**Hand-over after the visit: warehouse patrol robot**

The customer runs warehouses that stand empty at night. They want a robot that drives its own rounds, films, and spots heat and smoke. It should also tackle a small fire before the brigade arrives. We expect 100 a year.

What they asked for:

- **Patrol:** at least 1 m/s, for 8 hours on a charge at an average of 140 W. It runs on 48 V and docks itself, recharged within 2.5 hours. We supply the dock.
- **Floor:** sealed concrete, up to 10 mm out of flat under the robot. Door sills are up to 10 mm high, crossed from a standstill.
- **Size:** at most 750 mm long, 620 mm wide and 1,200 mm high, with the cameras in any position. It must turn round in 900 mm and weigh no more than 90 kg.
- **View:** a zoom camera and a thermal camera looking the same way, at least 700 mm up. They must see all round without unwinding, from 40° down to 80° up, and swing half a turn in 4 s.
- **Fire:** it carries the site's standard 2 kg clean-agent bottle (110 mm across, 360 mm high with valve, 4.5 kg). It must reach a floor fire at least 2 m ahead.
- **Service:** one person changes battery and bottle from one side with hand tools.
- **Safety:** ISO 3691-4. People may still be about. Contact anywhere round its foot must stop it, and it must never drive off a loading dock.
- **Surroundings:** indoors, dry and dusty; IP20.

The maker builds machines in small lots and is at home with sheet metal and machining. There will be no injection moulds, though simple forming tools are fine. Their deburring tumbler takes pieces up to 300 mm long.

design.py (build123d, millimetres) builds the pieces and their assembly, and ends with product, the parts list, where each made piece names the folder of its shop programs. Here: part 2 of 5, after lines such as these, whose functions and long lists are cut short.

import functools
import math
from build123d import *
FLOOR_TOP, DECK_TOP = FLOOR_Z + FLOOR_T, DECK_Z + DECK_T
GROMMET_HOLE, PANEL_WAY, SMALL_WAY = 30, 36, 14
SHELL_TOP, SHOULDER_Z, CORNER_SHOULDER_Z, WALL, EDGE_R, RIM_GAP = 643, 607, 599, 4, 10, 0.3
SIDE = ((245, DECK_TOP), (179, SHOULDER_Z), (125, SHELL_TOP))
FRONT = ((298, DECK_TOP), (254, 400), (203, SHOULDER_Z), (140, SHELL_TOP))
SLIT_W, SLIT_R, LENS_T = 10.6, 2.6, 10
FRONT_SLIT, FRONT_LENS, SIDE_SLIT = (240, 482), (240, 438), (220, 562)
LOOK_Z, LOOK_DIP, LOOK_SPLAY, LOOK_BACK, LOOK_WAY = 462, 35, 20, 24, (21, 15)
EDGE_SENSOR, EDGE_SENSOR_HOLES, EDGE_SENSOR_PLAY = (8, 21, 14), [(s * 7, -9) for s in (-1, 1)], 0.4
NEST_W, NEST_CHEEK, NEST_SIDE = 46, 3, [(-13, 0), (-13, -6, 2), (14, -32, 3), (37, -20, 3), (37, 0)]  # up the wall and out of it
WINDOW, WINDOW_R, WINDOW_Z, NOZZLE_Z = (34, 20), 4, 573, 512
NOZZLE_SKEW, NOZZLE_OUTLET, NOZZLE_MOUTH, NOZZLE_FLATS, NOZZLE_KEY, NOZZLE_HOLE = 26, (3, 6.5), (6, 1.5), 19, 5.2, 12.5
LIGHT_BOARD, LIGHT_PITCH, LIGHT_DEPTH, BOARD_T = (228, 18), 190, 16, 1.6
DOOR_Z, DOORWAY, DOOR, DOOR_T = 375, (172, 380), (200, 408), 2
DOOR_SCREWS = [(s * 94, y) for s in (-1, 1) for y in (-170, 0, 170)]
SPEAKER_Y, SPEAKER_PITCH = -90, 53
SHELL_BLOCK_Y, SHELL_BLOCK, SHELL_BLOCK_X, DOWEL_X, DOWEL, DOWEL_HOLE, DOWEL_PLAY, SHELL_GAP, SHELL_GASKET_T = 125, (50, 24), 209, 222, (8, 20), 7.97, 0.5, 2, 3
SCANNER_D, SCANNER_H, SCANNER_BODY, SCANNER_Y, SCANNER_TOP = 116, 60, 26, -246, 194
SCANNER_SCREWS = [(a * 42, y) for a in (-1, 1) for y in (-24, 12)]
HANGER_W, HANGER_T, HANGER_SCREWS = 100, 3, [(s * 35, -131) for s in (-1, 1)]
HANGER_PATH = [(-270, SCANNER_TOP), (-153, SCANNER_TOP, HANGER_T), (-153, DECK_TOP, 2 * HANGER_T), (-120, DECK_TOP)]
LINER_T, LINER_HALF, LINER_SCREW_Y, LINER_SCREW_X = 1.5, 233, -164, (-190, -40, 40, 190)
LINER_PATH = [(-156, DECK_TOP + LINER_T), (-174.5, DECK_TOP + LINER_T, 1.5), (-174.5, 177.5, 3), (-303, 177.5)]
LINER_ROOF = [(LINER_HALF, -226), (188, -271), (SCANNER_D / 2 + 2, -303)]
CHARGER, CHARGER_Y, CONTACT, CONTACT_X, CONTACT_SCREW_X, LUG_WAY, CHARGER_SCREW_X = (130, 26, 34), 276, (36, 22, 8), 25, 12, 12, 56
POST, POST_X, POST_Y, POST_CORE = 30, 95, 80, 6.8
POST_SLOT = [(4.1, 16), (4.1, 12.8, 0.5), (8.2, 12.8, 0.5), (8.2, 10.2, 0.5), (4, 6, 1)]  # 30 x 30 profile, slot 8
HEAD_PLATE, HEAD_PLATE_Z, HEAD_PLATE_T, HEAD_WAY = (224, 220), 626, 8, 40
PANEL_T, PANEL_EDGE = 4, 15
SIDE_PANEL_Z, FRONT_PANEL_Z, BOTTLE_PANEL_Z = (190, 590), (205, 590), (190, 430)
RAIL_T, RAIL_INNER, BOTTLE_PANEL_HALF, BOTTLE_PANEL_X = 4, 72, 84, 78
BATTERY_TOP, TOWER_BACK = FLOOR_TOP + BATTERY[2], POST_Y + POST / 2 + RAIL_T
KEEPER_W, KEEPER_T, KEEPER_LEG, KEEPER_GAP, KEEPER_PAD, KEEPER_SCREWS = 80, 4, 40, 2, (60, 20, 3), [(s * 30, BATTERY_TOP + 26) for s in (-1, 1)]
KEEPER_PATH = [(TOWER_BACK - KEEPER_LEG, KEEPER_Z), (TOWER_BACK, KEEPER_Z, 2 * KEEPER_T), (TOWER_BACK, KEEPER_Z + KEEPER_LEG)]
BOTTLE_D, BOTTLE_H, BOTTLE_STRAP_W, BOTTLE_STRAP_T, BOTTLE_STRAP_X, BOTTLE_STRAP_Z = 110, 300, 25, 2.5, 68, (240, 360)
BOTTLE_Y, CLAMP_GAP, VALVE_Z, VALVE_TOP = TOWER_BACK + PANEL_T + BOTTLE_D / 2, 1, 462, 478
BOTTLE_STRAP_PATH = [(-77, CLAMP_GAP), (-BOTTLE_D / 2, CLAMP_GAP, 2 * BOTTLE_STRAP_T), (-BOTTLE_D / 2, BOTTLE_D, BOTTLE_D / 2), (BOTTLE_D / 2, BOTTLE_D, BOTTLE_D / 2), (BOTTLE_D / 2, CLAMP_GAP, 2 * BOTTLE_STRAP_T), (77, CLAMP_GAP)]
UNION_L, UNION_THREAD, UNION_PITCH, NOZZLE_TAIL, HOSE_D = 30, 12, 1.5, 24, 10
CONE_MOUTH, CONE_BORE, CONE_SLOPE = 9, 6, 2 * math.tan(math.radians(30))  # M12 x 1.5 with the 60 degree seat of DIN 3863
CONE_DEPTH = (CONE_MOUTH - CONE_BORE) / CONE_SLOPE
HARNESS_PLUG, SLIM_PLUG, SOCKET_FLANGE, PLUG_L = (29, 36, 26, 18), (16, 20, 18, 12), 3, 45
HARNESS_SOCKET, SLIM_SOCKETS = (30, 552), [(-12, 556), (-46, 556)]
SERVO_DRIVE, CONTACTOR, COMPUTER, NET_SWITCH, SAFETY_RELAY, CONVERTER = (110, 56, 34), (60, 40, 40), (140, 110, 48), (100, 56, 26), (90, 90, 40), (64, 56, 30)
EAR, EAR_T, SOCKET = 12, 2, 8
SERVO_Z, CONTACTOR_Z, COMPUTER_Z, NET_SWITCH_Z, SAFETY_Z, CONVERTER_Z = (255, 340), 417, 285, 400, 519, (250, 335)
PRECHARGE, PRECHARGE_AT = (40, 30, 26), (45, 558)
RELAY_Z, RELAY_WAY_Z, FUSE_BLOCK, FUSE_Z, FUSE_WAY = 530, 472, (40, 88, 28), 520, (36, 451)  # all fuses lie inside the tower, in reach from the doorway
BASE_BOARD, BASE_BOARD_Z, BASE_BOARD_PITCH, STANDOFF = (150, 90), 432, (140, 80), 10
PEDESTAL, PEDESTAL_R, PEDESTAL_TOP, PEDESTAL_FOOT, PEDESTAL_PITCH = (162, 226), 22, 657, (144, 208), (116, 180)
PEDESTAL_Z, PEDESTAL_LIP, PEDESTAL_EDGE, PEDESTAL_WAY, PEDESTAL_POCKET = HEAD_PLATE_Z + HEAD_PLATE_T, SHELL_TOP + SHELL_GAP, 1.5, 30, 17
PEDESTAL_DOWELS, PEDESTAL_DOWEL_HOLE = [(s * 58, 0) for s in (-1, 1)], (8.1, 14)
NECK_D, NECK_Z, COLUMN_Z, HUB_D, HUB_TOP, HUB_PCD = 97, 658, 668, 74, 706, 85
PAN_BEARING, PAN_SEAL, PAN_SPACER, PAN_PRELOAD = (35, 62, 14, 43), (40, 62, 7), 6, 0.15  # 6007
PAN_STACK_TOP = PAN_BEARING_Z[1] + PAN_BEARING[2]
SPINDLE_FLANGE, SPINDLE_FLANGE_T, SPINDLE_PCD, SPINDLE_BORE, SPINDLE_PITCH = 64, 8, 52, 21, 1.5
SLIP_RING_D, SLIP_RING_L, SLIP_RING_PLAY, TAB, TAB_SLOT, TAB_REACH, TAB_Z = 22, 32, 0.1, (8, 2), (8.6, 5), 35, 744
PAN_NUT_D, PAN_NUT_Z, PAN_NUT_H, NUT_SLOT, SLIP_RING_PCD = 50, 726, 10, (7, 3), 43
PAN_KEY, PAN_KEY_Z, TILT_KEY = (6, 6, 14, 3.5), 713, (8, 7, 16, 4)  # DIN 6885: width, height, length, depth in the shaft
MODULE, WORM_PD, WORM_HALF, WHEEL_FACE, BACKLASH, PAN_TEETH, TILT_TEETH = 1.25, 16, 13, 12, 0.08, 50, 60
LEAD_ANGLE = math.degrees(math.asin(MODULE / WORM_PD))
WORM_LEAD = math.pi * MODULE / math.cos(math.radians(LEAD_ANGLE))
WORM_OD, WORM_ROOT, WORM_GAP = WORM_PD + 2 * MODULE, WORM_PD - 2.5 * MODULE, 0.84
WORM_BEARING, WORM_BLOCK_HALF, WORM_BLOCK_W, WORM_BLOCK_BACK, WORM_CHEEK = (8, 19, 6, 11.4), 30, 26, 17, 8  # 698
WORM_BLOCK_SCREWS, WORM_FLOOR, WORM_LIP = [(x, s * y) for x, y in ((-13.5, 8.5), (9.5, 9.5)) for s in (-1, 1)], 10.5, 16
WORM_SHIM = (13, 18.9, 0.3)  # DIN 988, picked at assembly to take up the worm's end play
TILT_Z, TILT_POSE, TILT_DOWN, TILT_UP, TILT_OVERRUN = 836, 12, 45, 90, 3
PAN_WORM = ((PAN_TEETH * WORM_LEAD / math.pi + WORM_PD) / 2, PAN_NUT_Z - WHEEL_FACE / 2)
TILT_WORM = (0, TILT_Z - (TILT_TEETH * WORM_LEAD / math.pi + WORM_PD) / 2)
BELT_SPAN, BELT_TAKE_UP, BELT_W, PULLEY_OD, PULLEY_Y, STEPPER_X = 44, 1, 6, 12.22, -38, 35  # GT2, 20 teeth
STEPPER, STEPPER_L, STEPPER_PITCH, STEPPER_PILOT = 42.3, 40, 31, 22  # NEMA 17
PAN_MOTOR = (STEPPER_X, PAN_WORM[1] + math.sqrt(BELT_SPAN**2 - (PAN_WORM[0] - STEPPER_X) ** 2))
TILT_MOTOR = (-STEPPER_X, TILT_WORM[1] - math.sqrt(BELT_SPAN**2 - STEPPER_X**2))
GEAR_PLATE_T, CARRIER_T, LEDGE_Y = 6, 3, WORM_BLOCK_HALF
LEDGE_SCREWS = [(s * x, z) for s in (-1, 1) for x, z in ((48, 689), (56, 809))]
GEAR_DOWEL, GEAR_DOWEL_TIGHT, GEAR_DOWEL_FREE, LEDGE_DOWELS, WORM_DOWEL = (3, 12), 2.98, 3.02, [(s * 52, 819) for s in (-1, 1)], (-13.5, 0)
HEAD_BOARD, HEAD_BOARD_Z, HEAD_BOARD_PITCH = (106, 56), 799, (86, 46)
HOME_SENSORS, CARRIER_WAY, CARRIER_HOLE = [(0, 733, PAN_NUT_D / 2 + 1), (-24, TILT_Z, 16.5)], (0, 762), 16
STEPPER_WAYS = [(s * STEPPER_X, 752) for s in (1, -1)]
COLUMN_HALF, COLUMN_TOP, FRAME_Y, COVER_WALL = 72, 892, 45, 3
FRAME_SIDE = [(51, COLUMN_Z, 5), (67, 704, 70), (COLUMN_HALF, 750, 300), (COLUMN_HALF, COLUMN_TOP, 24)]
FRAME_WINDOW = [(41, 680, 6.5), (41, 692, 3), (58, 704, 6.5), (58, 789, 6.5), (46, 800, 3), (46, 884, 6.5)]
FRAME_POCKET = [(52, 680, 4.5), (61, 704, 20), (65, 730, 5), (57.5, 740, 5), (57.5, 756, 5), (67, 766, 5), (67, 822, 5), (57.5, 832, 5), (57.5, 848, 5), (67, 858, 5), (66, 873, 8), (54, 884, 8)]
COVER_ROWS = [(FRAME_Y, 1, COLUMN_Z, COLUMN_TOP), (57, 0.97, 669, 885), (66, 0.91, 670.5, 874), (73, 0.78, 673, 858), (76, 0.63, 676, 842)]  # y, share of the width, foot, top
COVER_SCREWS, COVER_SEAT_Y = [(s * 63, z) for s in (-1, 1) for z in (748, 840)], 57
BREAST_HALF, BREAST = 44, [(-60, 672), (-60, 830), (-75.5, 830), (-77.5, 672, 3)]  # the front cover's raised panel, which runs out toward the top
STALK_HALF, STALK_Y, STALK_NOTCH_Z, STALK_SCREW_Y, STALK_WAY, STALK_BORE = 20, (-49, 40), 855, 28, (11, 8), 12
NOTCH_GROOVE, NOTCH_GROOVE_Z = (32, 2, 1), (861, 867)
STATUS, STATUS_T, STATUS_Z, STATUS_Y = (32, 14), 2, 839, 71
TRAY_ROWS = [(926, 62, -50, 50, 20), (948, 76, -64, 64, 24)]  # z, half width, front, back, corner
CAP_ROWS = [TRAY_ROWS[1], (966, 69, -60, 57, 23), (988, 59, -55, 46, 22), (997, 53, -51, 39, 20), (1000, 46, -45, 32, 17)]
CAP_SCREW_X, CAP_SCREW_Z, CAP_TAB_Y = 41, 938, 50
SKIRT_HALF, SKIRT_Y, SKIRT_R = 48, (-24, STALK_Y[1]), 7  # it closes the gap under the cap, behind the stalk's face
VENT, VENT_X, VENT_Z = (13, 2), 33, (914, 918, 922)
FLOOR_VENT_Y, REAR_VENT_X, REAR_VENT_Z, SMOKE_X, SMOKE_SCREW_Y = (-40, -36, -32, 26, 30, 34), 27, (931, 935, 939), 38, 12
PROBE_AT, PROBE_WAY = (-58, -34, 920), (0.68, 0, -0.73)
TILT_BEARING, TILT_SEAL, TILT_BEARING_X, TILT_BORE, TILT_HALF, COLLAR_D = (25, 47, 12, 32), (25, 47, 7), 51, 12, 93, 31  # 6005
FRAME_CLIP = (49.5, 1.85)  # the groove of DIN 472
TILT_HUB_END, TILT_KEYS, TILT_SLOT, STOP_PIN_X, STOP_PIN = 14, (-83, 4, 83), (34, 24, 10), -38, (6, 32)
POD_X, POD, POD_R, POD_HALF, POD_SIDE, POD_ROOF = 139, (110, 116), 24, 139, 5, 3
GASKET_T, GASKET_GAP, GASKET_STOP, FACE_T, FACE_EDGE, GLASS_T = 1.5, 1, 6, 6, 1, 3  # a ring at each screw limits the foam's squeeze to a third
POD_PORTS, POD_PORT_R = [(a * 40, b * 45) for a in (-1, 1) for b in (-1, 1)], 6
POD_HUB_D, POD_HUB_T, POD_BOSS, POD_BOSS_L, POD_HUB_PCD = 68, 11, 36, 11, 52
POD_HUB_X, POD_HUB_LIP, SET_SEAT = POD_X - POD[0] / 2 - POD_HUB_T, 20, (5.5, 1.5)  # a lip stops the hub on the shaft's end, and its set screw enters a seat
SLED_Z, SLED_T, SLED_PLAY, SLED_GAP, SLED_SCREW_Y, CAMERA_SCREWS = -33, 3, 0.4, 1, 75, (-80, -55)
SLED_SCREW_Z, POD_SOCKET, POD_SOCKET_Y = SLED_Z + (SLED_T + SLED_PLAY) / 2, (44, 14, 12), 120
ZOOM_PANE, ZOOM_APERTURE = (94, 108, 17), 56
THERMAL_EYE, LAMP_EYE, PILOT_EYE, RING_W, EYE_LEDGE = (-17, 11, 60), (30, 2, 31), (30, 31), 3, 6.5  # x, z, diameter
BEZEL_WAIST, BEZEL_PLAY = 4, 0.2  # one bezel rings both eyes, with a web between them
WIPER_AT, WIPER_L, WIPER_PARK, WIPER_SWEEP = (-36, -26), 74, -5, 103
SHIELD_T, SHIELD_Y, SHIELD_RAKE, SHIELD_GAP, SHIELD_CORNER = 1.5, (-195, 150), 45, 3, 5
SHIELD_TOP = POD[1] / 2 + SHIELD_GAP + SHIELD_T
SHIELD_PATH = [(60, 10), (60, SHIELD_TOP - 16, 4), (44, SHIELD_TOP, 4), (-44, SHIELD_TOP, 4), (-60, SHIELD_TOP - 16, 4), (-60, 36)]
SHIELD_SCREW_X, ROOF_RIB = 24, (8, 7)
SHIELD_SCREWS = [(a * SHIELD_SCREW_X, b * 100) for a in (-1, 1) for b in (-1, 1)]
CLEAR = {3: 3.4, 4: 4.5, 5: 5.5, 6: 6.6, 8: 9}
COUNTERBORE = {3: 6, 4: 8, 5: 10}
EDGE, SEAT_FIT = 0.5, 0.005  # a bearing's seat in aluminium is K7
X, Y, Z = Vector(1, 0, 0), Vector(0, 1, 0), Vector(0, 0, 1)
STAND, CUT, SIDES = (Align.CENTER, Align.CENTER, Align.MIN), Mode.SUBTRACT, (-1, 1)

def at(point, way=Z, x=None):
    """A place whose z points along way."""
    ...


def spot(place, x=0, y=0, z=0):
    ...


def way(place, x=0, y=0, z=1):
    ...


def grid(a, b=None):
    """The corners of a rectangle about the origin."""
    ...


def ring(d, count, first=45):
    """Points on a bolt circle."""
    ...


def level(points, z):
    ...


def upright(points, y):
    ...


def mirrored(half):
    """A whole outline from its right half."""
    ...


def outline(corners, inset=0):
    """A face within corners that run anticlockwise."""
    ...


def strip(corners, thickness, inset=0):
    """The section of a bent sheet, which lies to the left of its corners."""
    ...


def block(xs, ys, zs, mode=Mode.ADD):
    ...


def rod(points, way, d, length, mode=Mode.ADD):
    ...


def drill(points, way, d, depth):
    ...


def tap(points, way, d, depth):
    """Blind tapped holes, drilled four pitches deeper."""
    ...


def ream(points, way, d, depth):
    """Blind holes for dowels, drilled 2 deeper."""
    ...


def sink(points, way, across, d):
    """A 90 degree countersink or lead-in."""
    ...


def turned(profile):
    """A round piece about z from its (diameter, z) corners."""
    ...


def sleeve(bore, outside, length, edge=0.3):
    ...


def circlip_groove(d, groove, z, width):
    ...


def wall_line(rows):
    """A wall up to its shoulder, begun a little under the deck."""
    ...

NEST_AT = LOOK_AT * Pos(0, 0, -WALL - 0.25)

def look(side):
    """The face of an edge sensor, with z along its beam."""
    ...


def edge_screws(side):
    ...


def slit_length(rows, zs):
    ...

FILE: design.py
def lens(length, radius=None):
    """A light guide that fills a slit: x along it, y outward. Its ears lie behind the wall, and its feet carry the light board."""
    half, ear, back = length / 2 - SLIT_R - 0.4, length / 2 + 10, -LIGHT_DEPTH + 4
    with BuildPart() as guide:
        with BuildSketch():
            for reach, depth in ((half, 0), (ear, WALL)):
                sag = (radius - depth) - math.sqrt((radius - depth) ** 2 - reach**2) if radius else 0
                with BuildLine():
                    Polyline((-reach, -depth - sag), (-reach, back), (reach, back), (reach, -depth - sag))
                    if radius:
                        ThreePointArc((reach, -depth - sag), (0, -depth), (-reach, -depth - sag))
                    else:
                        Line((reach, -depth), (-reach, -depth))
                make_face()
            with Locations(*[(s * LIGHT_PITCH / 2, -LIGHT_DEPTH) for s in SIDES]):
                Rectangle(10, 6, align=(Align.CENTER, Align.MIN))
        extrude(amount=LENS_T / 2, both=True)
        tap([(s * LIGHT_PITCH / 2, -LIGHT_DEPTH, 0) for s in SIDES], Y, 3, 7.5)
    return guide.part


def make_front_lens():
    return lens(slit_length(FRONT, FRONT_LENS), wall_line(FRONT).radius)


def make_side_lens():
    return lens(slit_length(SIDE, SIDE_SLIT))


def bare_board(size, holes):
    with BuildPart() as board:
        with BuildSketch():
            RectangleRounded(*size, 2)
            with Locations(*holes):
                Circle(1.6, mode=CUT)
        extrude(amount=BOARD_T)
    return board.part


def make_light_board():
    return bare_board(LIGHT_BOARD, [(s * LIGHT_PITCH / 2, 0) for s in SIDES])


def make_base_board():
    return bare_board(BASE_BOARD, grid(*BASE_BOARD_PITCH))


def make_head_board():
    return bare_board(HEAD_BOARD, grid(*HEAD_BOARD_PITCH))


def pane(width, height, radius, thickness):
    with BuildPart() as piece:
        with BuildSketch():
            RectangleRounded(width, height, radius)
        extrude(amount=thickness)
    return piece.part


def make_front_window():
    return pane(*WINDOW, WINDOW_R, WALL)


def make_camera_holder():
    with BuildPart() as holder:
        add(pane(WINDOW[0] + 20, WINDOW[1] + 8, 3, 12))
        with BuildSketch():
            RectangleRounded(WINDOW[0] - 4, WINDOW[1] - 4, 2)
        extrude(amount=12, mode=CUT)
        drill([(s * (WINDOW[0] / 2 + 4), 0, 0) for s in SIDES], Z, 2.3, 10)
    return holder.part


def make_sensor_nest():
    """It closes the top of the front slit from behind. Each edge sensor stops on a shoulder, and is screwed to the outer wall of its pocket."""
    (w, h, deep), local, play = EDGE_SENSOR, NEST_AT.inverse(), EDGE_SENSOR_PLAY
    with BuildPart() as nest:
        with BuildSketch(Plane.YZ):
            add(outline(NEST_SIDE))
        extrude(amount=NEST_W / 2, both=True)
        with Locations(local * look(0) * Pos(0, 0, -1)):
            Box(*LOOK_WAY, 2 * LOOK_BACK, align=STAND, mode=CUT)
        for s in SIDES:
            with Locations(local * look(s) * Pos(s * play / 2, 0, -deep)):
                Box(w + play, h + play, 2 * deep, mode=CUT)
            for seat in (local * p for p in edge_screws(s)):
                drill([seat.position], way(seat, z=-1), CLEAR[3], NEST_CHEEK)
                drill([seat.position], way(seat), 6.5, deep)
    return nest.part


NOZZLE_PROFILE = [(0, 3), (20, 3), (22, 2), (22, 0), (12, 0), (12, 1 - NOZZLE_TAIL), (10, -NOZZLE_TAIL), (CONE_MOUTH, -NOZZLE_TAIL), (CONE_BORE, CONE_DEPTH - NOZZLE_TAIL), (CONE_BORE, -2), (0, -0.2)]
NOZZLE_AIM = Pos(0, 0, NOZZLE_PROFILE[0][1]) * Rot(NOZZLE_SKEW, 0, 0)


def make_nozzle():
    """y is up. The 3 mm outlet empties the bottle in 8 s."""
    (rim, _), (_, face), inward = NOZZLE_PROFILE[2], NOZZLE_PROFILE[0], Vector(way(NOZZLE_AIM, z=-1))
    with BuildPart() as nozzle:
        add(turned(NOZZLE_PROFILE))
        drill([NOZZLE_AIM.position], inward, *NOZZLE_OUTLET)
        drill([NOZZLE_AIM.position + inward * NOZZLE_MOUTH[1]], -inward, NOZZLE_MOUTH[0], rim)
        block((-rim, rim), (NOZZLE_KEY, rim), (-NOZZLE_TAIL, 0), CUT)
        for s in SIDES:  # for a spanner, while the union is tightened
            block((s * NOZZLE_FLATS / 2, s * rim), (-rim, rim), (0, face), CUT)
    return nozzle.part


def make_scanner_bracket():
    with BuildPart() as bracket:
        with BuildSketch(Plane.YZ):
            add(strip(HANGER_PATH, HANGER_T))
        extrude(amount=HANGER_W / 2, both=True)
        drill([(x, SCANNER_Y - y, SCANNER_TOP) for x, y in SCANNER_SCREWS] + level(HANGER_SCREWS, DECK_TOP), Z, CLEAR[5], HANGER_T)
    return bracket.part


def make_slot_liner():
    notch = SCANNER_D / 2 + 2
    with BuildPart() as liner:
        with BuildSketch(Plane.YZ):
            add(strip(LINER_PATH, LINER_T))
        extrude(amount=LINER_HALF, both=True)
        with BuildSketch():  # the roof follows the chin, and leaves room for the scanner
            add(outline(mirrored([(notch, SCANNER_Y + notch, notch - 5), *LINER_ROOF[::-1], (LINER_HALF, 0)])))
        extrude(amount=2 * DECK_TOP, mode=Mode.INTERSECT)
        drill([(x, LINER_SCREW_Y, DECK_TOP) for x in LINER_SCREW_X], Z, CLEAR[4], LINER_T)
    return liner.part


def make_door():
    with BuildPart() as door:
        with BuildSketch():
            RectangleRounded(*DOOR, 16)
            with Locations(*DOOR_SCREWS):
                Circle(CLEAR[4] / 2, mode=CUT)
            with Locations((0, SPEAKER_Y)):
                with Locations(*grid(SPEAKER_PITCH)):
                    Circle(CLEAR[3] / 2, mode=CUT)
                with GridLocations(0, 8, 1, 5):
                    SlotOverall(42, 4, mode=CUT)
            with Locations((0, 130)):  # vents
                with GridLocations(0, 10, 1, 6):
                    SlotOverall(100, 4, mode=CUT)
        extrude(amount=DOOR_T)
    return door.part


def make_contact_block():
    """z points aft, and y up."""
    w, deep, h = CHARGER
    with BuildPart() as piece:
        Box(w, h, deep)
        with BuildSketch(Plane.XY.offset(deep / 2)):
            with Locations(*[(s * CONTACT_X, 0) for s in SIDES]):
                RectangleRounded(CONTACT[0] + 0.2, CONTACT[1] + 0.2, 4.1)
        extrude(amount=1 - CONTACT[2], mode=CUT)
        drill([(s * CONTACT_X + k * CONTACT_SCREW_X, 0, -deep / 2) for s in SIDES for k in SIDES], Z, CLEAR[4], deep)
        drill([(s * CONTACT_X, 0, -deep / 2) for s in SIDES], Z, LUG_WAY, deep)  # a brass post brings each contact out to its lead's lug
        drill([(s * CHARGER_SCREW_X, h / 2, 0) for s in SIDES], -Y, CLEAR[5], h)
        drill([(s * CHARGER_SCREW_X, h / 2, 0) for s in SIDES], -Y, COUNTERBORE[5], 10)
    return piece.part


def make_charging_contact():
    with BuildPart() as contact:
        add(pane(*CONTACT[:2], 4, CONTACT[2]))
        drill([(k * CONTACT_SCREW_X, 0, 0) for k in (-1, 0, 1)], Z, 4, CONTACT[2])
    return contact.part


# Tower

def post_section():
    with BuildSketch() as section:
        RectangleRounded(POST, POST, 2)
        with PolarLocations(0, 4):
            add(outline(mirrored(POST_SLOT[::-1])), mode=CUT)
        Circle(POST_CORE / 2, mode=CUT)
    return section.sketch


def make_post():
    length = HEAD_PLATE_Z - DECK_TOP
    with BuildPart() as post:
        extrude(post_section(), length, dir=Z)
        drill([(0, 0, 0)], Z, 8, 20)
        drill([(0, 0, length)], -Z, 8, 20)
    return post.part


def make_head_plate():
    with BuildPart() as plate:
        add(pane(*HEAD_PLATE, 12, HEAD_PLATE_T))
        drill([(0, 0, 0)], Z, HEAD_WAY, HEAD_PLATE_T)
        drill(level(grid(*PEDESTAL_PITCH), 0), Z, 8, HEAD_PLATE_T)
        drill(level(PEDESTAL_DOWELS, 0), Z, DOWEL_HOLE, HEAD_PLATE_T)
        drill(level(grid(2 * POST_X, 2 * POST_Y), 0), Z, CLEAR[8], HEAD_PLATE_T)
        sink(level(grid(2 * POST_X, 2 * POST_Y), HEAD_PLATE_T), -Z, 17.92, CLEAR[8])
    return plate.part


def ears(size, x, z):
    return [(x, z + s * (size[1] + EAR) / 2) for s in SIDES]


def panel_screws(half, zs):
    return [(s * half, z) for s in SIDES for z in (zs[0] + PANEL_EDGE, zs[1] - PANEL_EDGE)]


def panel(width, zs, *holes):
    """A panel on the posts; y is the height above the floor, and holes are (points, diameter)."""
    with BuildPart() as piece:
        with BuildSketch():
            with Locations((0, sum(zs) / 2)):
                RectangleRounded(width, zs[1] - zs[0], 5)
            for points, d in holes:
                with Locations(*points):
                    Circle(d / 2, mode=CUT)
        extrude(amount=PANEL_T)
    return piece.part


DRIVE_EARS = [p for size, z in (*[(SERVO_DRIVE, z) for z in SERVO_Z], (CONTACTOR, CONTACTOR_Z)) for p in ears(size, 0, z)] + ears(PRECHARGE, *PRECHARGE_AT)
COMPUTER_EARS = [p for size, z in ((COMPUTER, COMPUTER_Z), (NET_SWITCH, NET_SWITCH_Z), (SAFETY_RELAY, SAFETY_Z)) for p in ears(size, 0, z)]
CONVERTER_EARS = [p for z in CONVERTER_Z for p in ears(CONVERTER, 0, z)]
RELAY_EARS, FUSE_EARS = ([(across, z) for _, across in ears(size, 0, 0)] for size, z in ((CONTACTOR, RELAY_Z), (FUSE_BLOCK, FUSE_Z)))
BASE_BOARD_POSTS = [(x, z + BASE_BOARD_Z) for x, z in grid(*BASE_BOARD_PITCH)]
PANEL_WAYS, FUSE_WAYS = ([(s * x, z) for s in SIDES] for x, z in ((56, NOZZLE_Z), FUSE_WAY))
BOTTLE_STRAP_SCREWS = [(s * BOTTLE_STRAP_X, z) for z in BOTTLE_STRAP_Z for s in SIDES]
SIDE_PANEL_SCREWS, BOTTLE_PANEL_SCREWS = panel_screws(POST_Y, SIDE_PANEL_Z), panel_screws(BOTTLE_PANEL_X, BOTTLE_PANEL_Z)


def make_drive_panel():
    return panel(2 * POST_Y + POST, SIDE_PANEL_Z, (SIDE_PANEL_SCREWS, CLEAR[5]), (DRIVE_EARS + RELAY_EARS, 4), ([(0, RELAY_WAY_Z)], PANEL_WAY))


def make_computer_panel():
    return panel(2 * POST_Y + POST, SIDE_PANEL_Z, (SIDE_PANEL_SCREWS, CLEAR[5]), (COMPUTER_EARS + FUSE_EARS, 4), (FUSE_WAYS, PANEL_WAY))


def make_front_panel():
    return panel(2 * POST_X + POST, FRONT_PANEL_Z, (panel_screws(POST_X, FRONT_PANEL_Z), CLEAR[5]), (CONVERTER_EARS, 4), (BASE_BOARD_POSTS, 3),
                 (PANEL_WAYS, PANEL_WAY), ([HARNESS_SOCKET], HARNESS_PLUG[0] + 0.4), (SLIM_SOCKETS, SLIM_PLUG[0] + 0.4))


def make_bottle_panel():
    return panel(2 * BOTTLE_PANEL_HALF, BOTTLE_PANEL_Z, (BOTTLE_STRAP_SCREWS, 4), (BOTTLE_PANEL_SCREWS + KEEPER_SCREWS, CLEAR[4]))


def make_bottle_rail():
    """x runs from the tower's middle, and y from the rail's."""
    outer, length = POST_X + POST / 2, BOTTLE_PANEL_Z[1] - BOTTLE_PANEL_Z[0]
    with BuildPart() as rail:
        with BuildSketch():
            with Locations(((RAIL_INNER + outer) / 2, 0)):
                RectangleRounded(outer - RAIL_INNER, length, 5)
        extrude(amount=RAIL_T)
        for x, d in ((POST_X, CLEAR[5]), (BOTTLE_PANEL_X, 4)):
            drill([(x, s * (length / 2 - PANEL_EDGE), 0) for s in SIDES], Z, d, RAIL_T)
    return rail.part


def make_battery_keeper():
    with BuildPart() as keeper:
        with BuildSketch(Plane.YZ):
            add(strip(KEEPER_PATH, KEEPER_T))
        extrude(amount=KEEPER_W / 2, both=True)
        drill(upright(KEEPER_SCREWS, TOWER_BACK), -Y, 4, KEEPER_T)
    return keeper.part


def make_bottle_strap():
    with BuildPart() as strap:
        with BuildSketch(Plane.XZ):
            add(strip(BOTTLE_STRAP_PATH, BOTTLE_STRAP_T))
        extrude(amount=BOTTLE_STRAP_W / 2, both=True)
        drill([(s * BOTTLE_STRAP_X, 0, CLAMP_GAP) for s in SIDES], Z, CLEAR[4], BOTTLE_STRAP_T)
    return strap.part


# Head: pedestal and pan joint

def make_pedestal():
    with BuildPart() as pedestal:
        with BuildSketch(Plane.XY.offset(PEDESTAL_Z)):
            RectangleRounded(*PEDESTAL_FOOT, PEDESTAL_R - 9)
        extrude(amount=PEDESTAL_LIP - PEDESTAL_Z)
        with BuildSketch(Plane.XY.offset(PEDESTAL_LIP)):
            RectangleRounded(*PEDESTAL, PEDESTAL_R)
        extrude(amount=PEDESTAL_TOP - PEDESTAL_LIP)
        chamfer(pedestal.edges().group_by(Axis.Z)[-1], PEDESTAL_EDGE)
        top, seat = [(0, 0, PEDESTAL_TOP)], PEDESTAL_TOP - SPINDLE_FLANGE_T
        drill(top, -Z, SPINDLE_FLANGE, SPINDLE_FLANGE_T)
        sink(top, -Z, SPINDLE_FLANGE + 1, SPINDLE_FLANGE)
        drill(top, -Z, PEDESTAL_WAY, PEDESTAL_TOP - PEDESTAL_Z)
        drill(level(ring(SPINDLE_PCD, 4), PEDESTAL_Z), Z, CLEAR[5], seat - PEDESTAL_Z)
        drill(level(ring(SPINDLE_PCD, 4), PEDESTAL_Z), Z, COUNTERBORE[5], 6)
        drill(level(grid(*PEDESTAL_PITCH), PEDESTAL_Z), Z, CLEAR[8], PEDESTAL_TOP - PEDESTAL_Z)
        drill(level(PEDESTAL_DOWELS, PEDESTAL_Z), Z, *PEDESTAL_DOWEL_HOLE)
        sink(level(PEDESTAL_DOWELS, PEDESTAL_Z), Z, DOWEL[0] + 2, PEDESTAL_DOWEL_HOLE[0])
        with BuildSketch(Plane.XY.offset(PEDESTAL_Z)):  # lightening pockets
            with Locations((0, -69), (0, 69)):
                RectangleRounded(88, 54, 10)
        extrude(amount=PEDESTAL_POCKET, mode=CUT)
    return pedestal.part


SPINDLE_D, SPINDLE_FOOT, SPINDLE_TOP = PAN_BEARING[0] + 0.01, PEDESTAL_TOP - SPINDLE_FLANGE_T, PAN_NUT_Z + PAN_NUT_H - 0.5
SPINDLE_RELIEF = [(PAN_BEARING[0] - 0.02, PAN_NUT_Z - 2), (32.8, PAN_NUT_Z - 2), (32.8, PAN_NUT_Z + 1), (PAN_BEARING[0], PAN_NUT_Z + 1)]
SPINDLE_OUTSIDE = [(SPINDLE_FLANGE - 1.04, SPINDLE_FOOT), (SPINDLE_FLANGE - 0.04, SPINDLE_FOOT + 0.5), (SPINDLE_FLANGE - 0.04, PEDESTAL_TOP), (PAN_SEAL[0], PEDESTAL_TOP), (PAN_SEAL[0], COLUMN_Z - 1), (PAN_SEAL[0] - 1, COLUMN_Z),
                   (SPINDLE_D, COLUMN_Z), (SPINDLE_D, PAN_STACK_TOP), (PAN_BEARING[0] - 0.02, PAN_STACK_TOP + 1), *SPINDLE_RELIEF, (PAN_BEARING[0], SPINDLE_TOP - 1), (PAN_BEARING[0] - 2, SPINDLE_TOP)]
SLIP_RING_SEAT, SLIP_RING_FLOOR = SLIP_RING_D + SLIP_RING_PLAY, SPINDLE_TOP - SLIP_RING_L - 1
SPINDLE_INSIDE = [(SLIP_RING_SEAT + 1, SPINDLE_TOP), (SLIP_RING_SEAT, SPINDLE_TOP - 0.5), (SLIP_RING_SEAT, SLIP_RING_FLOOR), (SPINDLE_BORE, SLIP_RING_FLOOR)]


def keyseat(key, d, z):
    """A seat for a parallel key on the +x side of a shaft along z."""
    with BuildPart() as seat:
        with BuildSketch(Plane((d / 2 - key[3], 0, z), Z, X)):
            SlotOverall(key[2], key[0])
        extrude(amount=key[1])
    return seat.part


def keyway_top(key, d):
    return d / 2 - key[3] + key[1] + 0.3


def keyway(key, d, zs):
    block((0, keyway_top(key, d)), (-key[0] / 2, key[0] / 2), zs, CUT)


def make_spindle():
    with BuildPart() as spindle:
        add(turned([(SPINDLE_BORE, SPINDLE_FOOT), *SPINDLE_OUTSIDE, *SPINDLE_INSIDE]))
        drill(level(ring(SPINDLE_PCD, 4), SPINDLE_FOOT), Z, 5, SPINDLE_FLANGE_T)
        add(keyseat(PAN_KEY, PAN_BEARING[0], PAN_KEY_Z), mode=CUT)
    return spindle.part


HUB_SEAT, HUB_CLIP = PAN_BEARING[1] - SEAT_FIT, (65, COLUMN_Z - 2.15, 2.15)  # the groove of DIN 472
PAN_HUB_OUTSIDE = [(NECK_D - 1, NECK_Z), (NECK_D, NECK_Z + 0.5), (NECK_D, COLUMN_Z), (HUB_D - 0.04, COLUMN_Z), (HUB_D - 0.04, HUB_TOP - 1), (HUB_D - 2.04, HUB_TOP)]
PAN_HUB_INSIDE = [(56, HUB_TOP), (56, PAN_STACK_TOP), (HUB_SEAT, PAN_STACK_TOP), *circlip_groove(HUB_SEAT, *HUB_CLIP)[::-1], (HUB_SEAT, NECK_Z + 0.5), (PAN_BEARING[1] + 1, NECK_Z)]


def make_pan_hub():
    with BuildPart() as hub:
        add(turned(PAN_HUB_OUTSIDE + PAN_HUB_INSIDE))
        drill(level(ring(HUB_PCD, 4), NECK_Z), Z, CLEAR[4], COLUMN_Z - NECK_Z)
        drill(level(ring(HUB_PCD, 4), NECK_Z), Z, COUNTERBORE[4], 4.5)
    return hub.part


PAN_SPACER_PROFILE, SPINDLE_NUT_PROFILE = sleeve(56, PAN_BEARING[1] - 0.1, PAN_SPACER), sleeve(PAN_BEARING[0], PAN_NUT_D, PAN_NUT_H, EDGE)
SPINDLE_SPACER_PROFILE = sleeve(PAN_BEARING[0] + 0.1, PAN_BEARING[3], PAN_SPACER - PAN_PRELOAD)


def make_pan_spacer():
    return turned(PAN_SPACER_PROFILE)


def make_spindle_spacer():
    """The nut clamps wheel and inner rings solid through it; what it lacks of the outer spacer's length takes up the bearings' end play and preloads them."""
    return turned(SPINDLE_SPACER_PROFILE)


def make_spindle_nut():
    with BuildPart() as nut:
        add(turned(SPINDLE_NUT_PROFILE))
        drill(level(ring(SLIP_RING_PCD, 3, 30), 0), Z, 3, PAN_NUT_H)
        block((-NUT_SLOT[0] / 2, NUT_SLOT[0] / 2), (PAN_NUT_D / 2 - NUT_SLOT[1], PAN_NUT_D), (0, PAN_NUT_H), CUT)  # for the hook spanner and the home sensor
    return nut.part


# Head: worm drives

def pitch_diameter(teeth):
    return teeth * WORM_LEAD / math.pi


def worm_wheel_profile(teeth, bore, hub, face, hub_end):
    """The blank: teeth about z = 0, and the hub above them, chamfered to its face."""
    tip, half = pitch_diameter(teeth) + 2 * MODULE, WHEEL_FACE / 2
    return [(bore + 1, -half), (tip, -half), (tip, half), (hub, half), (hub, hub_end - (hub - face) / 2), (face, hub_end), (bore + 1, hub_end), (bore, hub_end - 0.5), (bore, 0.5 - half)]


def worm_wheel(teeth, bore, hub, face, hub_end, key):
    pitch = pitch_diameter(teeth) / 2
    pressure = math.atan(math.tan(math.radians(20)) / math.cos(math.radians(LEAD_ANGLE)))
    base, radii = pitch * math.cos(pressure), (pitch - 1.25 * MODULE, pitch, pitch + MODULE)
    involute = lambda a: math.tan(a) - a
    halves = [(WORM_LEAD / 2 - BACKLASH) / (2 * pitch) + involute(pressure) - involute(math.acos(base / r)) for r in radii]
    twist, step = WHEEL_FACE * math.tan(math.radians(LEAD_ANGLE)) / pitch, 2 * math.pi / teeth
    spot = lambda r, a: (r * math.cos(a - twist / 2), r * math.sin(a - twist / 2), -WHEEL_FACE / 2)
    edges = []
    for a in (k * step for k in range(teeth)):
        edges += [Edge.make_three_point_arc(*[spot(r, a + s * h) for r, h in list(zip(radii, halves))[::-s]]) for s in SIDES]
        edges += [Edge.make_line(spot(radii[2], a - halves[2]), spot(radii[2], a + halves[2])), Edge.make_line(spot(radii[0], a + halves[0]), spot(radii[0], a + step - halves[0]))]
    with BuildPart() as wheel:
        add(Solid.extrude_linear_with_rotation(Face(Wire(edges)), (0, 0, -WHEEL_FACE / 2), (0, 0, WHEEL_FACE), math.degrees(twist)))
        add(turned([(0, 0), (hub, 0), *worm_wheel_profile(teeth, bore, hub, face, hub_end)[4:6], (0, hub_end)]))
        drill([(0, 0, hub_end)], -Z, bore, hub_end + WHEEL_FACE)
        sink([(0, 0, hub_end)], -Z, bore + 1, bore)
        sink([(0, 0, -WHEEL_FACE / 2)], Z, bore + 1, bore)
        keyway(key, bore, (-WHEEL_FACE, hub_end))
    return wheel.part


PAN_WHEEL = (PAN_TEETH, PAN_BEARING[0], 50, PAN_BEARING[3], PAN_WORM[1] - PAN_STACK_TOP)
TILT_WHEEL = (TILT_TEETH, TILT_BEARING[0] + 0.03, 40, 39, TILT_HUB_END)


def make_pan_wheel():
    return worm_wheel(*PAN_WHEEL, PAN_KEY)


def make_tilt_wheel():
    return worm_wheel(*TILT_WHEEL, TILT_KEY)


WORM_JOURNAL, WORM_SHOULDER, WORM_END = WORM_BEARING[0] + 0.005, WORM_BEARING[3] - 0.4, 54
WORM_SEATS = (WORM_CHEEK - WORM_BLOCK_HALF, WORM_BLOCK_HALF - WORM_BEARING[2])
WORM_PROFILE = [(0, WORM_SEATS[0] - 6), (WORM_JOURNAL - 1, WORM_SEATS[0] - 6), (WORM_JOURNAL, WORM_SEATS[0] - 5.5), (WORM_JOURNAL, WORM_SEATS[0]), (WORM_SHOULDER, WORM_SEATS[0]), (WORM_SHOULDER, -WORM_HALF), (WORM_OD, -WORM_HALF),
                (WORM_OD, WORM_HALF), (WORM_SHOULDER, WORM_HALF), (WORM_SHOULDER, WORM_SEATS[1]), (WORM_JOURNAL, WORM_SEATS[1]), (WORM_JOURNAL, WORM_END - 0.5), (WORM_JOURNAL - 1, WORM_END), (0, WORM_END)]

def make_worm():
    depth = (WORM_OD - WORM_ROOT) / 2 + 0.3
    mouth = WORM_GAP / 2 + depth * math.tan(math.radians(20))
    with BuildPart() as groove:
        with BuildSketch(Plane.XZ):
            add(outline([(WORM_ROOT / 2, -WORM_GAP / 2), (WORM_ROOT / 2 + depth, -mouth), (WORM_ROOT / 2 + depth, mouth), (WORM_ROOT / 2, WORM_GAP / 2)]))
        sweep(path=Edge.make_helix(WORM_LEAD, WORM_LEAD, WORM_PD / 2), is_frenet=True)
    with BuildPart() as worm:
        add(turned(WORM_PROFILE).rotate(Axis.Z, 90))
        for k in range(-4, 4):
            add(groove.part.moved(Pos(0, 0, k * WORM_LEAD)), mode=CUT)
    return worm.part


def make_worm_block():
    """z along the worm toward its pulley; the wheel lies toward +x."""
    seat = WORM_BEARING[1] - SEAT_FIT
    half, window = WORM_BLOCK_W / 2, WORM_BLOCK_HALF - WORM_CHEEK
    with BuildPart() as piece:
        block((-WORM_BLOCK_BACK, half), (-half, half), (-WORM_BLOCK_HALF, WORM_BLOCK_HALF))
        block((-WORM_FLOOR, half), (-half, half), (-window, window), CUT)
        drill([(0, 0, WORM_BLOCK_HALF)], -Z, seat, WORM_BLOCK_HALF - WORM_SEATS[0] + WORM_BEARING[2] + WORM_SHIM[2])
        drill([(0, 0, -WORM_BLOCK_HALF)], Z, WORM_LIP, 2)
        sink([(0, 0, WORM_BLOCK_HALF)], -Z, seat + 0.6, seat)
        tap(level(WORM_BLOCK_SCREWS, WORM_BLOCK_HALF), -Z, 3, 8)
        ream([(*WORM_DOWEL, WORM_BLOCK_HALF)], -Z, GEAR_DOWEL_TIGHT, GEAR_DOWEL[1] - GEAR_PLATE_T)
    return piece.part


WORMS = [at((PAN_WORM[0], 0, PAN_WORM[1]), -Y, -X), at((TILT_WORM[0], 0, TILT_WORM[1]), -Y, Z)]
GEAR_DOWELS = LEDGE_DOWELS + [spot(w, *WORM_DOWEL)[::2] for w in WORMS]
STEPPERS = [at((x, -LEDGE_Y, z), -Y, X) for x, z in (PAN_MOTOR, TILT_MOTOR)]


def stop_height(angle):
    """The edge of a plate on the ledge, which the tilt shaft's pin meets just beyond this angle from upright."""
    a = math.radians(angle + TILT_OVERRUN)
    return TILT_Z + LEDGE_Y / math.tan(a) - STOP_PIN[0] / 2 / math.sin(a)


def ledge_plate(top):
    """The outline that gear plate and board carrier share; top runs from right to left."""
    right = [(15, PAN_NUT_Z + 1.5, 3), (15, HUB_TOP + 3, 3), (24, HUB_TOP + 2, 6), (41, HUB_TOP - 3, 4), (41, 683, 3), (51.5, 683, 3), (56.5, 700, 10), (56.5, 796, 4), (63, 803, 4), (63, 816, 4), (54, 828, 3)]
    return outline([*right, *top, *[(-p[0], *p[1:]) for p in reversed(right)]])


def make_gear_plate():
    """Each stepper sits in slots along its belt, to tension it."""
    stop = stop_height(TILT_DOWN)
    with BuildPart() as plate:
        with BuildSketch():
            add(ledge_plate([(20, 828, 3), (9, 806, 2), (-9, 806, 2), (-30, 830, 4), (-30, stop, 2), (-46, stop, 2), (-46, 828, 2)]))
            for points, d in ((LEDGE_SCREWS, CLEAR[4]), ([PAN_WORM, TILT_WORM], WORM_LIP), ([spot(w, *p)[::2] for w in WORMS for p in WORM_BLOCK_SCREWS], CLEAR[3]), (GEAR_DOWELS, GEAR_DOWEL_FREE)):
                with Locations(*points):
                    Circle(d / 2, mode=CUT)
            for motor, worm in ((PAN_MOTOR, PAN_WORM), (TILT_MOTOR, TILT_WORM)):
                for points, d in (([(0, 0)], STEPPER_PILOT + 0.4), (grid(STEPPER_PITCH), CLEAR[3])):
                    with Locations(*[(motor[0] + a, motor[1] + b) for a, b in points]):
                        SlotOverall(d + 2 * BELT_TAKE_UP, d, rotation=math.degrees(math.atan2(worm[1] - motor[1], worm[0] - motor[0])), mode=CUT)
        extrude(amount=GEAR_PLATE_T)
    return plate.part


HEAD_BOARD_POSTS = [(x, z + HEAD_BOARD_Z) for x, z in grid(*HEAD_BOARD_PITCH)]


def make_board_carrier():
    stop = stop_height(TILT_UP)
    with BuildPart() as plate:
        with BuildSketch():
            add(ledge_plate([(20, 828, 3), (9, 806, 2), (-9, 806, 2), (-16, 843, 3), (-32, 843, 3), (-32, stop, 1), (-50, stop, 2)]))
            for points, d in ((LEDGE_SCREWS, CLEAR[4]), (HEAD_BOARD_POSTS, 3), ([p[:2] for p in HOME_SENSORS], 5), ([CARRIER_WAY, *STEPPER_WAYS], CARRIER_HOLE)):
                with Locations(*points):
                    Circle(d / 2, mode=CUT)
            with Locations((0, TAB_Z)):
                RectangleRounded(*TAB_SLOT, 0.5, mode=CUT)
        extrude(amount=CARRIER_T)
    return plate.part


# Head: column and cap

def make_column_frame():
    bore = TILT_BEARING[1] - SEAT_FIT
    with BuildPart() as frame:
        with BuildSketch(Plane.XZ):
            add(outline(mirrored(FRAME_SIDE)))
            add(outline(mirrored(FRAME_WINDOW)), mode=CUT)
        extrude(amount=FRAME_Y, both=True)
        drill([(-COLUMN_HALF, 0, TILT_Z)], X, bore, 2 * COLUMN_HALF)
        for s in SIDES:
            with BuildSketch(Plane.XZ.offset(s * FRAME_Y)):
                add(outline(mirrored(FRAME_POCKET)))
            extrude(amount=s * (LEDGE_Y - FRAME_Y), mode=CUT)
            tap(upright(COVER_SCREWS, s * FRAME_Y), -s * Y, 4, 10)
            tap(upright(LEDGE_SCREWS, s * LEDGE_Y), -s * Y, 4, 10)
            drill([(s * TILT_BEARING_X, 0, TILT_Z)], -s * X, *FRAME_CLIP)
            sink([(s * COLUMN_HALF, 0, TILT_Z)], -s * X, bore + 1, bore)
        ream(upright(LEDGE_DOWELS, -LEDGE_Y), Y, GEAR_DOWEL_TIGHT, GEAR_DOWEL[1] - GEAR_PLATE_T)
        drill([(0, 0, COLUMN_Z)], Z, HUB_D, 14)
        sink([(0, 0, COLUMN_Z)], Z, HUB_D + 1, HUB_D)
        drill(level(ring(HUB_PCD, 4), COLUMN_Z), Z, 4, 14)
        drill([(0, s * STALK_SCREW_Y, COLUMN_TOP) for s in SIDES], -Z, 4, 10)
        drill(level([STALK_WAY], COLUMN_TOP), -Z, STALK_BORE, 10)
    return frame.part


@functools.cache
def cover_body(inset):
    """A cover's bulge toward -y, lofted from the frame's outline to its flat face."""
    sections = []
    for k, (y, share, foot, top) in enumerate(COVER_ROWS):
        high = (top - foot) / (COLUMN_TOP - COLUMN_Z)
        half = [(x * share, foot + (z - COLUMN_Z) * high, r * min(share, high)) for x, z, r in FRAME_SIDE]
        sections.append(Plane.XZ.offset(y - inset * (0, 0.2, 0.6, 0.9, 1)[k]) * outline(mirrored(half), inset * (1, 1, 0.9, 0.6, 0.3)[k]))
    with BuildPart() as body:
        loft(sections)
    return body.part


def column_cover(front):
    with BuildPart() as lumps:  # screw bosses, and the walls of the notch and the status window
        rod(upright(COVER_SCREWS, -FRAME_Y), -Y, 12, 30)
        if front:
            block((-STALK_HALF - 3, STALK_HALF + 3), (-FRAME_Y, -80), (STALK_NOTCH_Z - 3, COLUMN_TOP))
            block((-STALK_HALF, STALK_HALF), (3 - STATUS_Y, -80), (STATUS_Z - 11, STALK_NOTCH_Z - 3))
    room = cover_body(COVER_WALL) - lumps.part
    with BuildPart() as cover:
        add(cover_body(0))
        if front:
            with BuildSketch(Plane.YZ):
                add(outline(BREAST))
            extrude(amount=BREAST_HALF, both=True)
        add(room, mode=CUT)
        drill(upright(COVER_SCREWS, -FRAME_Y), -Y, CLEAR[4], 30)
        drill(upright(COVER_SCREWS, -COVER_SEAT_Y), -Y, 8, 30)
        if front:
            block((-STALK_HALF, STALK_HALF), (STALK_Y[0], -80), (STALK_NOTCH_Z, COLUMN_TOP + 1), CUT)
            with BuildSketch(Plane.XZ.offset(-STALK_Y[0])):
                with Locations(*[(0, z) for z in NOTCH_GROOVE_Z]):
                    SlotOverall(*NOTCH_GROOVE[:2])
            extrude(amount=-NOTCH_GROOVE[2], mode=CUT)
            with BuildSketch(Plane.XZ.offset(STATUS_Y)):
                with Locations((0, STATUS_Z)):
                    RectangleRounded(STATUS[0] + 0.6, STATUS[1] + 0.6, 2.3)
            extrude(amount=10, mode=CUT)
    return cover.part


def make_front_cover():
    return column_cover(True)


def make_rear_cover():
    return column_cover(False)


def make_status_window():  # a plain window, with no display behind it
    return pane(*STATUS, 2, STATUS_T)


def cap_body(rows, inset=0, ruled=False):
    with BuildPart() as body:
        loft([Pos(0, 0, z) * outline([(w, y0, r), (w, y1, r), (-w, y1, r), (-w, y0, r)], inset) for z, w, y0, y1, r in rows], ruled=ruled)
    return body.part


CAP_FLOOR, CAP_SEAM = TRAY_ROWS[0][0] + COVER_WALL, TRAY_ROWS[1][0]
STALK_SEAT_Z = COLUMN_TOP + 8


def make_cap_stalk():
    with BuildPart() as room:
        add(cap_body(TRAY_ROWS, COVER_WALL + 0.5))
        block((-80, 80), (-80, 80), (COLUMN_TOP, CAP_FLOOR), CUT)
        for x, y in grid(2):  # bosses for the cap's screws
            block((x * CAP_SCREW_X - 6, x * CAP_SCREW_X + 6), (y * CAP_TAB_Y, y * 80), (CAP_FLOOR, CAP_SEAM), CUT)
    with BuildPart() as stalk:
        add(cap_body(TRAY_ROWS))
        add(room.part, mode=CUT)
        with BuildSketch(Plane.XY.offset(COLUMN_TOP)):
            skirt = mirrored([(SKIRT_HALF, y, SKIRT_R) for y in SKIRT_Y])
            add(outline(skirt))
            add(outline(skirt, COVER_WALL), mode=CUT)
            with Locations((0, sum(STALK_Y) / 2)):
                RectangleRounded(2 * STALK_HALF, STALK_Y[1] - STALK_Y[0], 3)
        extrude(amount=TRAY_ROWS[0][0] - COLUMN_TOP)
        rod([PROBE_AT], -Vector(PROBE_WAY), 16, 14)
        drill([PROBE_AT], -Vector(PROBE_WAY), 10.2, 8)
        drill([Vector(PROBE_AT) - Vector(PROBE_WAY) * 6], (0.3, 0.3, 0.9), 4, 14)
        drill(level([STALK_WAY], COLUMN_TOP), Z, STALK_BORE, 40)
        drill([(0, s * STALK_SCREW_Y, COLUMN_TOP) for s in SIDES], Z, CLEAR[4], 40)
        drill([(0, s * STALK_SCREW_Y, STALK_SEAT_Z) for s in SIDES], Z, 9, 40)
        for s in SIDES:
            drill([(k * CAP_SCREW_X, s * CAP_TAB_Y, CAP_SCREW_Z) for k in SIDES], s * Y, CLEAR[3], 20)
            drill([(k * CAP_SCREW_X, s * (CAP_TAB_Y + 3), CAP_SCREW_Z) for k in SIDES], s * Y, 6.5, 20)
        # Open vents: as the robot drives, the hall's air rises through the floor, passes the smoke detector and leaves at the back.
        for plane, x, rows, depth in ((Plane.XZ.offset(-SKIRT_Y[0]), VENT_X, VENT_Z, COVER_WALL), (Plane.XY.offset(CAP_FLOOR), VENT_X, FLOOR_VENT_Y, COVER_WALL), (Plane.XZ, REAR_VENT_X, REAR_VENT_Z, 80)):
            with BuildSketch(plane):
                with Locations(*[(s * x, row) for s in SIDES for row in rows]):
                    SlotOverall(*VENT)
            extrude(amount=-depth, mode=CUT)
        drill([(SMOKE_X, s * SMOKE_SCREW_Y, CAP_FLOOR) for s in SIDES], -Z, CLEAR[3], COVER_WALL)
    return stalk.part


def make_cap():
    rooms = [*CAP_ROWS[:3], (CAP_ROWS[4][0] - COVER_WALL, CAP_ROWS[3][1] - 2, CAP_ROWS[3][2] + 2, CAP_ROWS[3][3] - 2, CAP_ROWS[3][4] - 1)]
    with BuildPart() as room:
        add(cap_body(rooms, COVER_WALL + 0.3))
        for x, y in grid(2):
            block((x * CAP_SCREW_X - 5, x * CAP_SCREW_X + 5), (y * (CAP_TAB_Y - 10), y * 80), (CAP_SEAM, CAP_SEAM + 8), CUT)
    with BuildPart() as cap:
        add(cap_body(CAP_ROWS))
        add(room.part, mode=CUT)
        for x, y in grid(2):  # tabs that reach into the stalk's tray
            block((x * CAP_SCREW_X - 5, x * CAP_SCREW_X + 5), (y * (CAP_TAB_Y - 10), y * CAP_TAB_Y), (CAP_SCREW_Z - 5, CAP_SEAM))
            drill([(x * CAP_SCREW_X, y * CAP_TAB_Y, CAP_SCREW_Z)], -y * Y, 2.3, 10)
    return cap.part


# Head: tilt shaft and pods

TILT_D, TILT_CLIP_X = TILT_BEARING[0] + 0.01, TILT_BEARING_X + TILT_BEARING[2]
TILT_CLIP = (23.9, 1.3)  # the groove of DIN 471
TILT_GROOVES = (-TILT_CLIP_X - TILT_CLIP[1], TILT_HUB_END, TILT_CLIP_X)
TILT_CUTS = [circlip_groove(TILT_D, TILT_CLIP[0], z, TILT_CLIP[1]) for z in TILT_GROOVES]
TILT_SHAFT_OUTSIDE = [(TILT_D - 2, -TILT_HALF), (TILT_D, 2 - TILT_HALF), *TILT_CUTS[0], (TILT_D, -TILT_BEARING_X), (COLLAR_D, -TILT_BEARING_X), (COLLAR_D, -WHEEL_FACE / 2), (TILT_D, -WHEEL_FACE / 2),
                      *TILT_CUTS[1], *TILT_CUTS[2], (TILT_D, TILT_HALF - 2), (TILT_D - 2, TILT_HALF)]
HOME_FLAT, HOME_FLAT_X, STOP_PIN_HOLE, STOP_PIN_FOOT = (HOME_SENSORS[1][0] - 5, HOME_SENSORS[1][0] + 5), COLLAR_D / 2 - 2, STOP_PIN[0] + 0.05, 8

SET_SEAT_R = TILT_BEARING[0] / 2 - SET_SEAT[1]


def make_tilt_shaft():
    """Along z; its keys, stop pin, home flat and cable slot lie toward +x."""
    with BuildPart() as shaft:
        add(turned([(TILT_BORE, -TILT_HALF), *TILT_SHAFT_OUTSIDE, (TILT_BORE, TILT_HALF)]))
        for z in TILT_KEYS:
            add(keyseat(TILT_KEY, TILT_BEARING[0], z), mode=CUT)
        with BuildSketch(Plane((0, 0, TILT_SLOT[0]), Z, X)):
            SlotOverall(*TILT_SLOT[1:])
        extrude(amount=TILT_D, mode=CUT)
        drill([(COLLAR_D / 2, 0, STOP_PIN_X)], -X, STOP_PIN_HOLE, COLLAR_D / 2 - STOP_PIN_FOOT)
        block((HOME_FLAT_X, COLLAR_D), (-COLLAR_D, COLLAR_D), HOME_FLAT, CUT)
        drill([(-SET_SEAT_R, 0, s * (POD_HUB_X + POD_HUB_T / 2)) for s in SIDES], -X, SET_SEAT[0], 2 * SET_SEAT[1])
    return shaft.part


POD_HUB_PROFILE = [(TILT_D + 1.03, 0), (POD_HUB_D - 1, 0), (POD_HUB_D, 0.5), (POD_HUB_D, POD_HUB_T), (POD_BOSS - 0.1, POD_HUB_T), (POD_BOSS - 0.1, POD_HUB_T + POD_BOSS_L - 0.5), (POD_BOSS - 1.1, POD_HUB_T + POD_BOSS_L),
                   (POD_HUB_LIP, POD_HUB_T + POD_BOSS_L), (POD_HUB_LIP, TILT_HALF - POD_HUB_X), (TILT_D + 0.03, TILT_HALF - POD_HUB_X), (TILT_D + 0.03, 0.5)]


def make_pod_hub():
    with BuildPart() as hub:
        add(turned(POD_HUB_PROFILE))
        keyway(TILT_KEY, TILT_BEARING[0], (0, POD_HUB_T + POD_BOSS_L))
        drill(level(ring(POD_HUB_PCD, 4), 0), Z, CLEAR[4], POD_HUB_T)
        drill(level(ring(POD_HUB_PCD, 4), 0), Z, COUNTERBORE[4], 5)
        drill([(-POD_HUB_D / 2, 0, POD_HUB_T / 2)], X, 5, POD_HUB_D / 2)
    return hub.part


POD_INSIDE = POD[0] / 2 - POD_SIDE


def pod_section(tube=True):
    """The section of the tube, or of the gasket on its end."""
    roof, (boss_x, boss_z) = POD[1] / 2 - POD_ROOF, (p - POD_PORT_R for p in POD_PORTS[3])
    corner = [(POD_INSIDE, boss_z, 2), (boss_x, boss_z, POD_PORT_R), (boss_x, roof, 2)]  # round a screw port
    with BuildSketch() as section:
        RectangleRounded(*POD, POD_R)
        add(outline(mirrored([(x, -z, r) for x, z, r in corner[::-1]] + corner)), mode=CUT)
        if tube:  # the sled's guides, and ribs that keep the shield's screws out of the sealed room
            with Locations(*[(s * (POD_INSIDE - 2), z) for s in SIDES for z in (SLED_Z - 1.25, SLED_Z + SLED_T + SLED_PLAY + 1.25)]):
                RectangleRounded(6, 2.5, 0.6)
            with Locations(*[(s * SHIELD_SCREW_X, roof + 1 - (ROOF_RIB[1] + 1) / 2) for s in SIDES]):
                RectangleRounded(ROOF_RIB[0], ROOF_RIB[1] + 1, 0.8)
        else:  # tabs that cushion the sled's ends
            with Locations(*[(s * (POD_INSIDE - 2), SLED_Z + SLED_T / 2) for s in SIDES]):
                RectangleRounded(8, 8, 1.5)
    return section.sketch


def make_pod_tube():
    """The right pod's tube; turned end for end it is the left one."""
    side = -POD[0] / 2
    with BuildPart() as tube:
        extrude(Plane.XZ * pod_section(), POD_HALF, both=True)
        for s in SIDES:
            tap(upright(POD_PORTS, s * POD_HALF), -s * Y, 3, 10)
        drill([(side, 0, 0)], X, POD_BOSS, POD_SIDE)
        drill([(side, y, z) for y, z in ring(POD_HUB_PCD, 4)], X, 4, POD_SIDE)
        drill([(side, s * SLED_SCREW_Y, SLED_SCREW_Z) for s in SIDES], X, 3, POD_SIDE)
        tap(level(SHIELD_SCREWS, POD[1] / 2), -Z, 3, 6.5)
    return tube.part


def make_pod_gasket():
    with BuildPart() as gasket:
        extrude(pod_section(tube=False), GASKET_T, dir=Z)
        drill(level(POD_PORTS, 0), Z, GASKET_STOP + 0.2, GASKET_T)
    return gasket.part


@functools.cache
def pod_end(edge, bores=True):
    """An end plate, with z outward."""
    with BuildPart() as plate:
        add(pane(POD[0] - 2 * edge, POD[1] - 2 * edge, POD_R - edge, FACE_T))
        chamfer(plate.edges().group_by(Axis.Z)[-1], EDGE)
        drill(level(POD_PORTS, 0), Z, CLEAR[3], FACE_T)
        if bores:
            drill(level(POD_PORTS, FACE_T), -Z, COUNTERBORE[3], 3.2)
    return plate.part


def make_pod_back():
    return pod_end(0)


def make_zoom_face():
    with BuildPart() as face:
        add(pod_end(0, bores=False))
        with BuildSketch(Plane.XY.offset(FACE_T)):
            RectangleRounded(ZOOM_PANE[0] + 1, ZOOM_PANE[1] + 1, ZOOM_PANE[2] + 0.5)
        extrude(amount=-GLASS_T, mode=CUT)
        sink(level(POD_PORTS, FACE_T - GLASS_T), -Z, 6.72, CLEAR[3])  # the pane covers these screws
        drill([(0, 0, 0)], Z, ZOOM_APERTURE, FACE_T)
    return face.part


def bezel_outline(play=0):
    """Both eyes, and the web from just over their centre line down to their common tangent."""
    (a, ra), (b, rb) = ((Vector(x, y), d / 2 + play) for x, y, d in (THERMAL_EYE, LAMP_EYE))
    along = (b - a).normalized()
    up, down = Z.cross(along) * (BEZEL_WAIST + play), along.rotate(Axis.Z, -math.degrees(math.acos((ra - rb) / (b - a).length)))
    with BuildSketch() as shape:
        add(outline([(p.X, p.Y) for p in (a + down * ra, b + down * rb, b + up, a + up)]))
        for centre, radius in ((a, ra), (b, rb)):
            with Locations(centre):
                Circle(radius)
    return shape.sketch


def make_thermal_face():
    with BuildPart() as face:
        add(pod_end(FACE_EDGE))
        extrude(Plane.XY.offset(FACE_T) * bezel_outline(BEZEL_PLAY), GLASS_T, dir=-Z, mode=CUT)
        for x, y, d in (THERMAL_EYE, LAMP_EYE):
            drill([(x, y, 0)], Z, d - 2 * EYE_LEDGE, FACE_T)
        drill(level([PILOT_EYE, WIPER_AT], 0), Z, 8, FACE_T)
    return face.part


def make_eye_bezel():
    with BuildPart() as bezel:
        extrude(bezel_outline(), GLASS_T, dir=Z)
        for x, y, d in (THERMAL_EYE, LAMP_EYE):
            drill([(x, y, 0)], Z, d - 2 * RING_W, GLASS_T)
    return bezel.part


def make_sled():
    """The right pod's; turned over it is the left one. Two set screws clamp it against the pod's outer wall."""
    inner, outer, end = SLED_GAP - POD_INSIDE, POD_INSIDE, POD_HALF
    with BuildPart() as sled:
        with BuildSketch():
            add(outline([(inner, -90, 2), (-25, -90, 3), (-25, -end, 2), (outer, -end, 2), (outer, end, 2), (inner, end, 2)]))
            with Locations(*[(x, y) for x in (THERMAL_EYE[0], 0, LAMP_EYE[0]) for y in CAMERA_SCREWS]):
                Circle(CLEAR[3] / 2, mode=CUT)
            with Locations((0, 20)):
                RectangleRounded(70, 80, 10, mode=CUT)
        extrude(amount=SLED_T)
    return sled.part


def make_right_shield():
    with BuildPart() as shield:
        with BuildSketch(Plane.XZ.offset(-SHIELD_Y[0])):
            add(strip(SHIELD_PATH, SHIELD_T))
        extrude(amount=SHIELD_Y[1] - SHIELD_Y[0], dir=Y)
        with BuildSketch(Plane.YZ):  # the outer skirt is raked back
            add(outline([(SHIELD_Y[0], SHIELD_PATH[0][1]), (SHIELD_Y[0] + SHIELD_RAKE, SHIELD_PATH[0][1]), (SHIELD_Y[0], SHIELD_PATH[1][1] - 8)]))
        extrude(amount=POD[0], dir=X, mode=CUT)
        fillet(shield.edges().filter_by(Axis.X).filter_by(lambda e: e.center().Z < SHIELD_PATH[-1][1] + 0.1 and e.length < 2 * SHIELD_T), SHIELD_CORNER)
        drill(level(SHIELD_SCREWS, SHIELD_TOP), -Z, CLEAR[3], SHIELD_T)
    return shield.part


def make_left_shield():
    with BuildPart() as shield:
        add(make_right_shield())
        mirror(about=Plane.YZ, mode=Mode.REPLACE)
    return shield.part
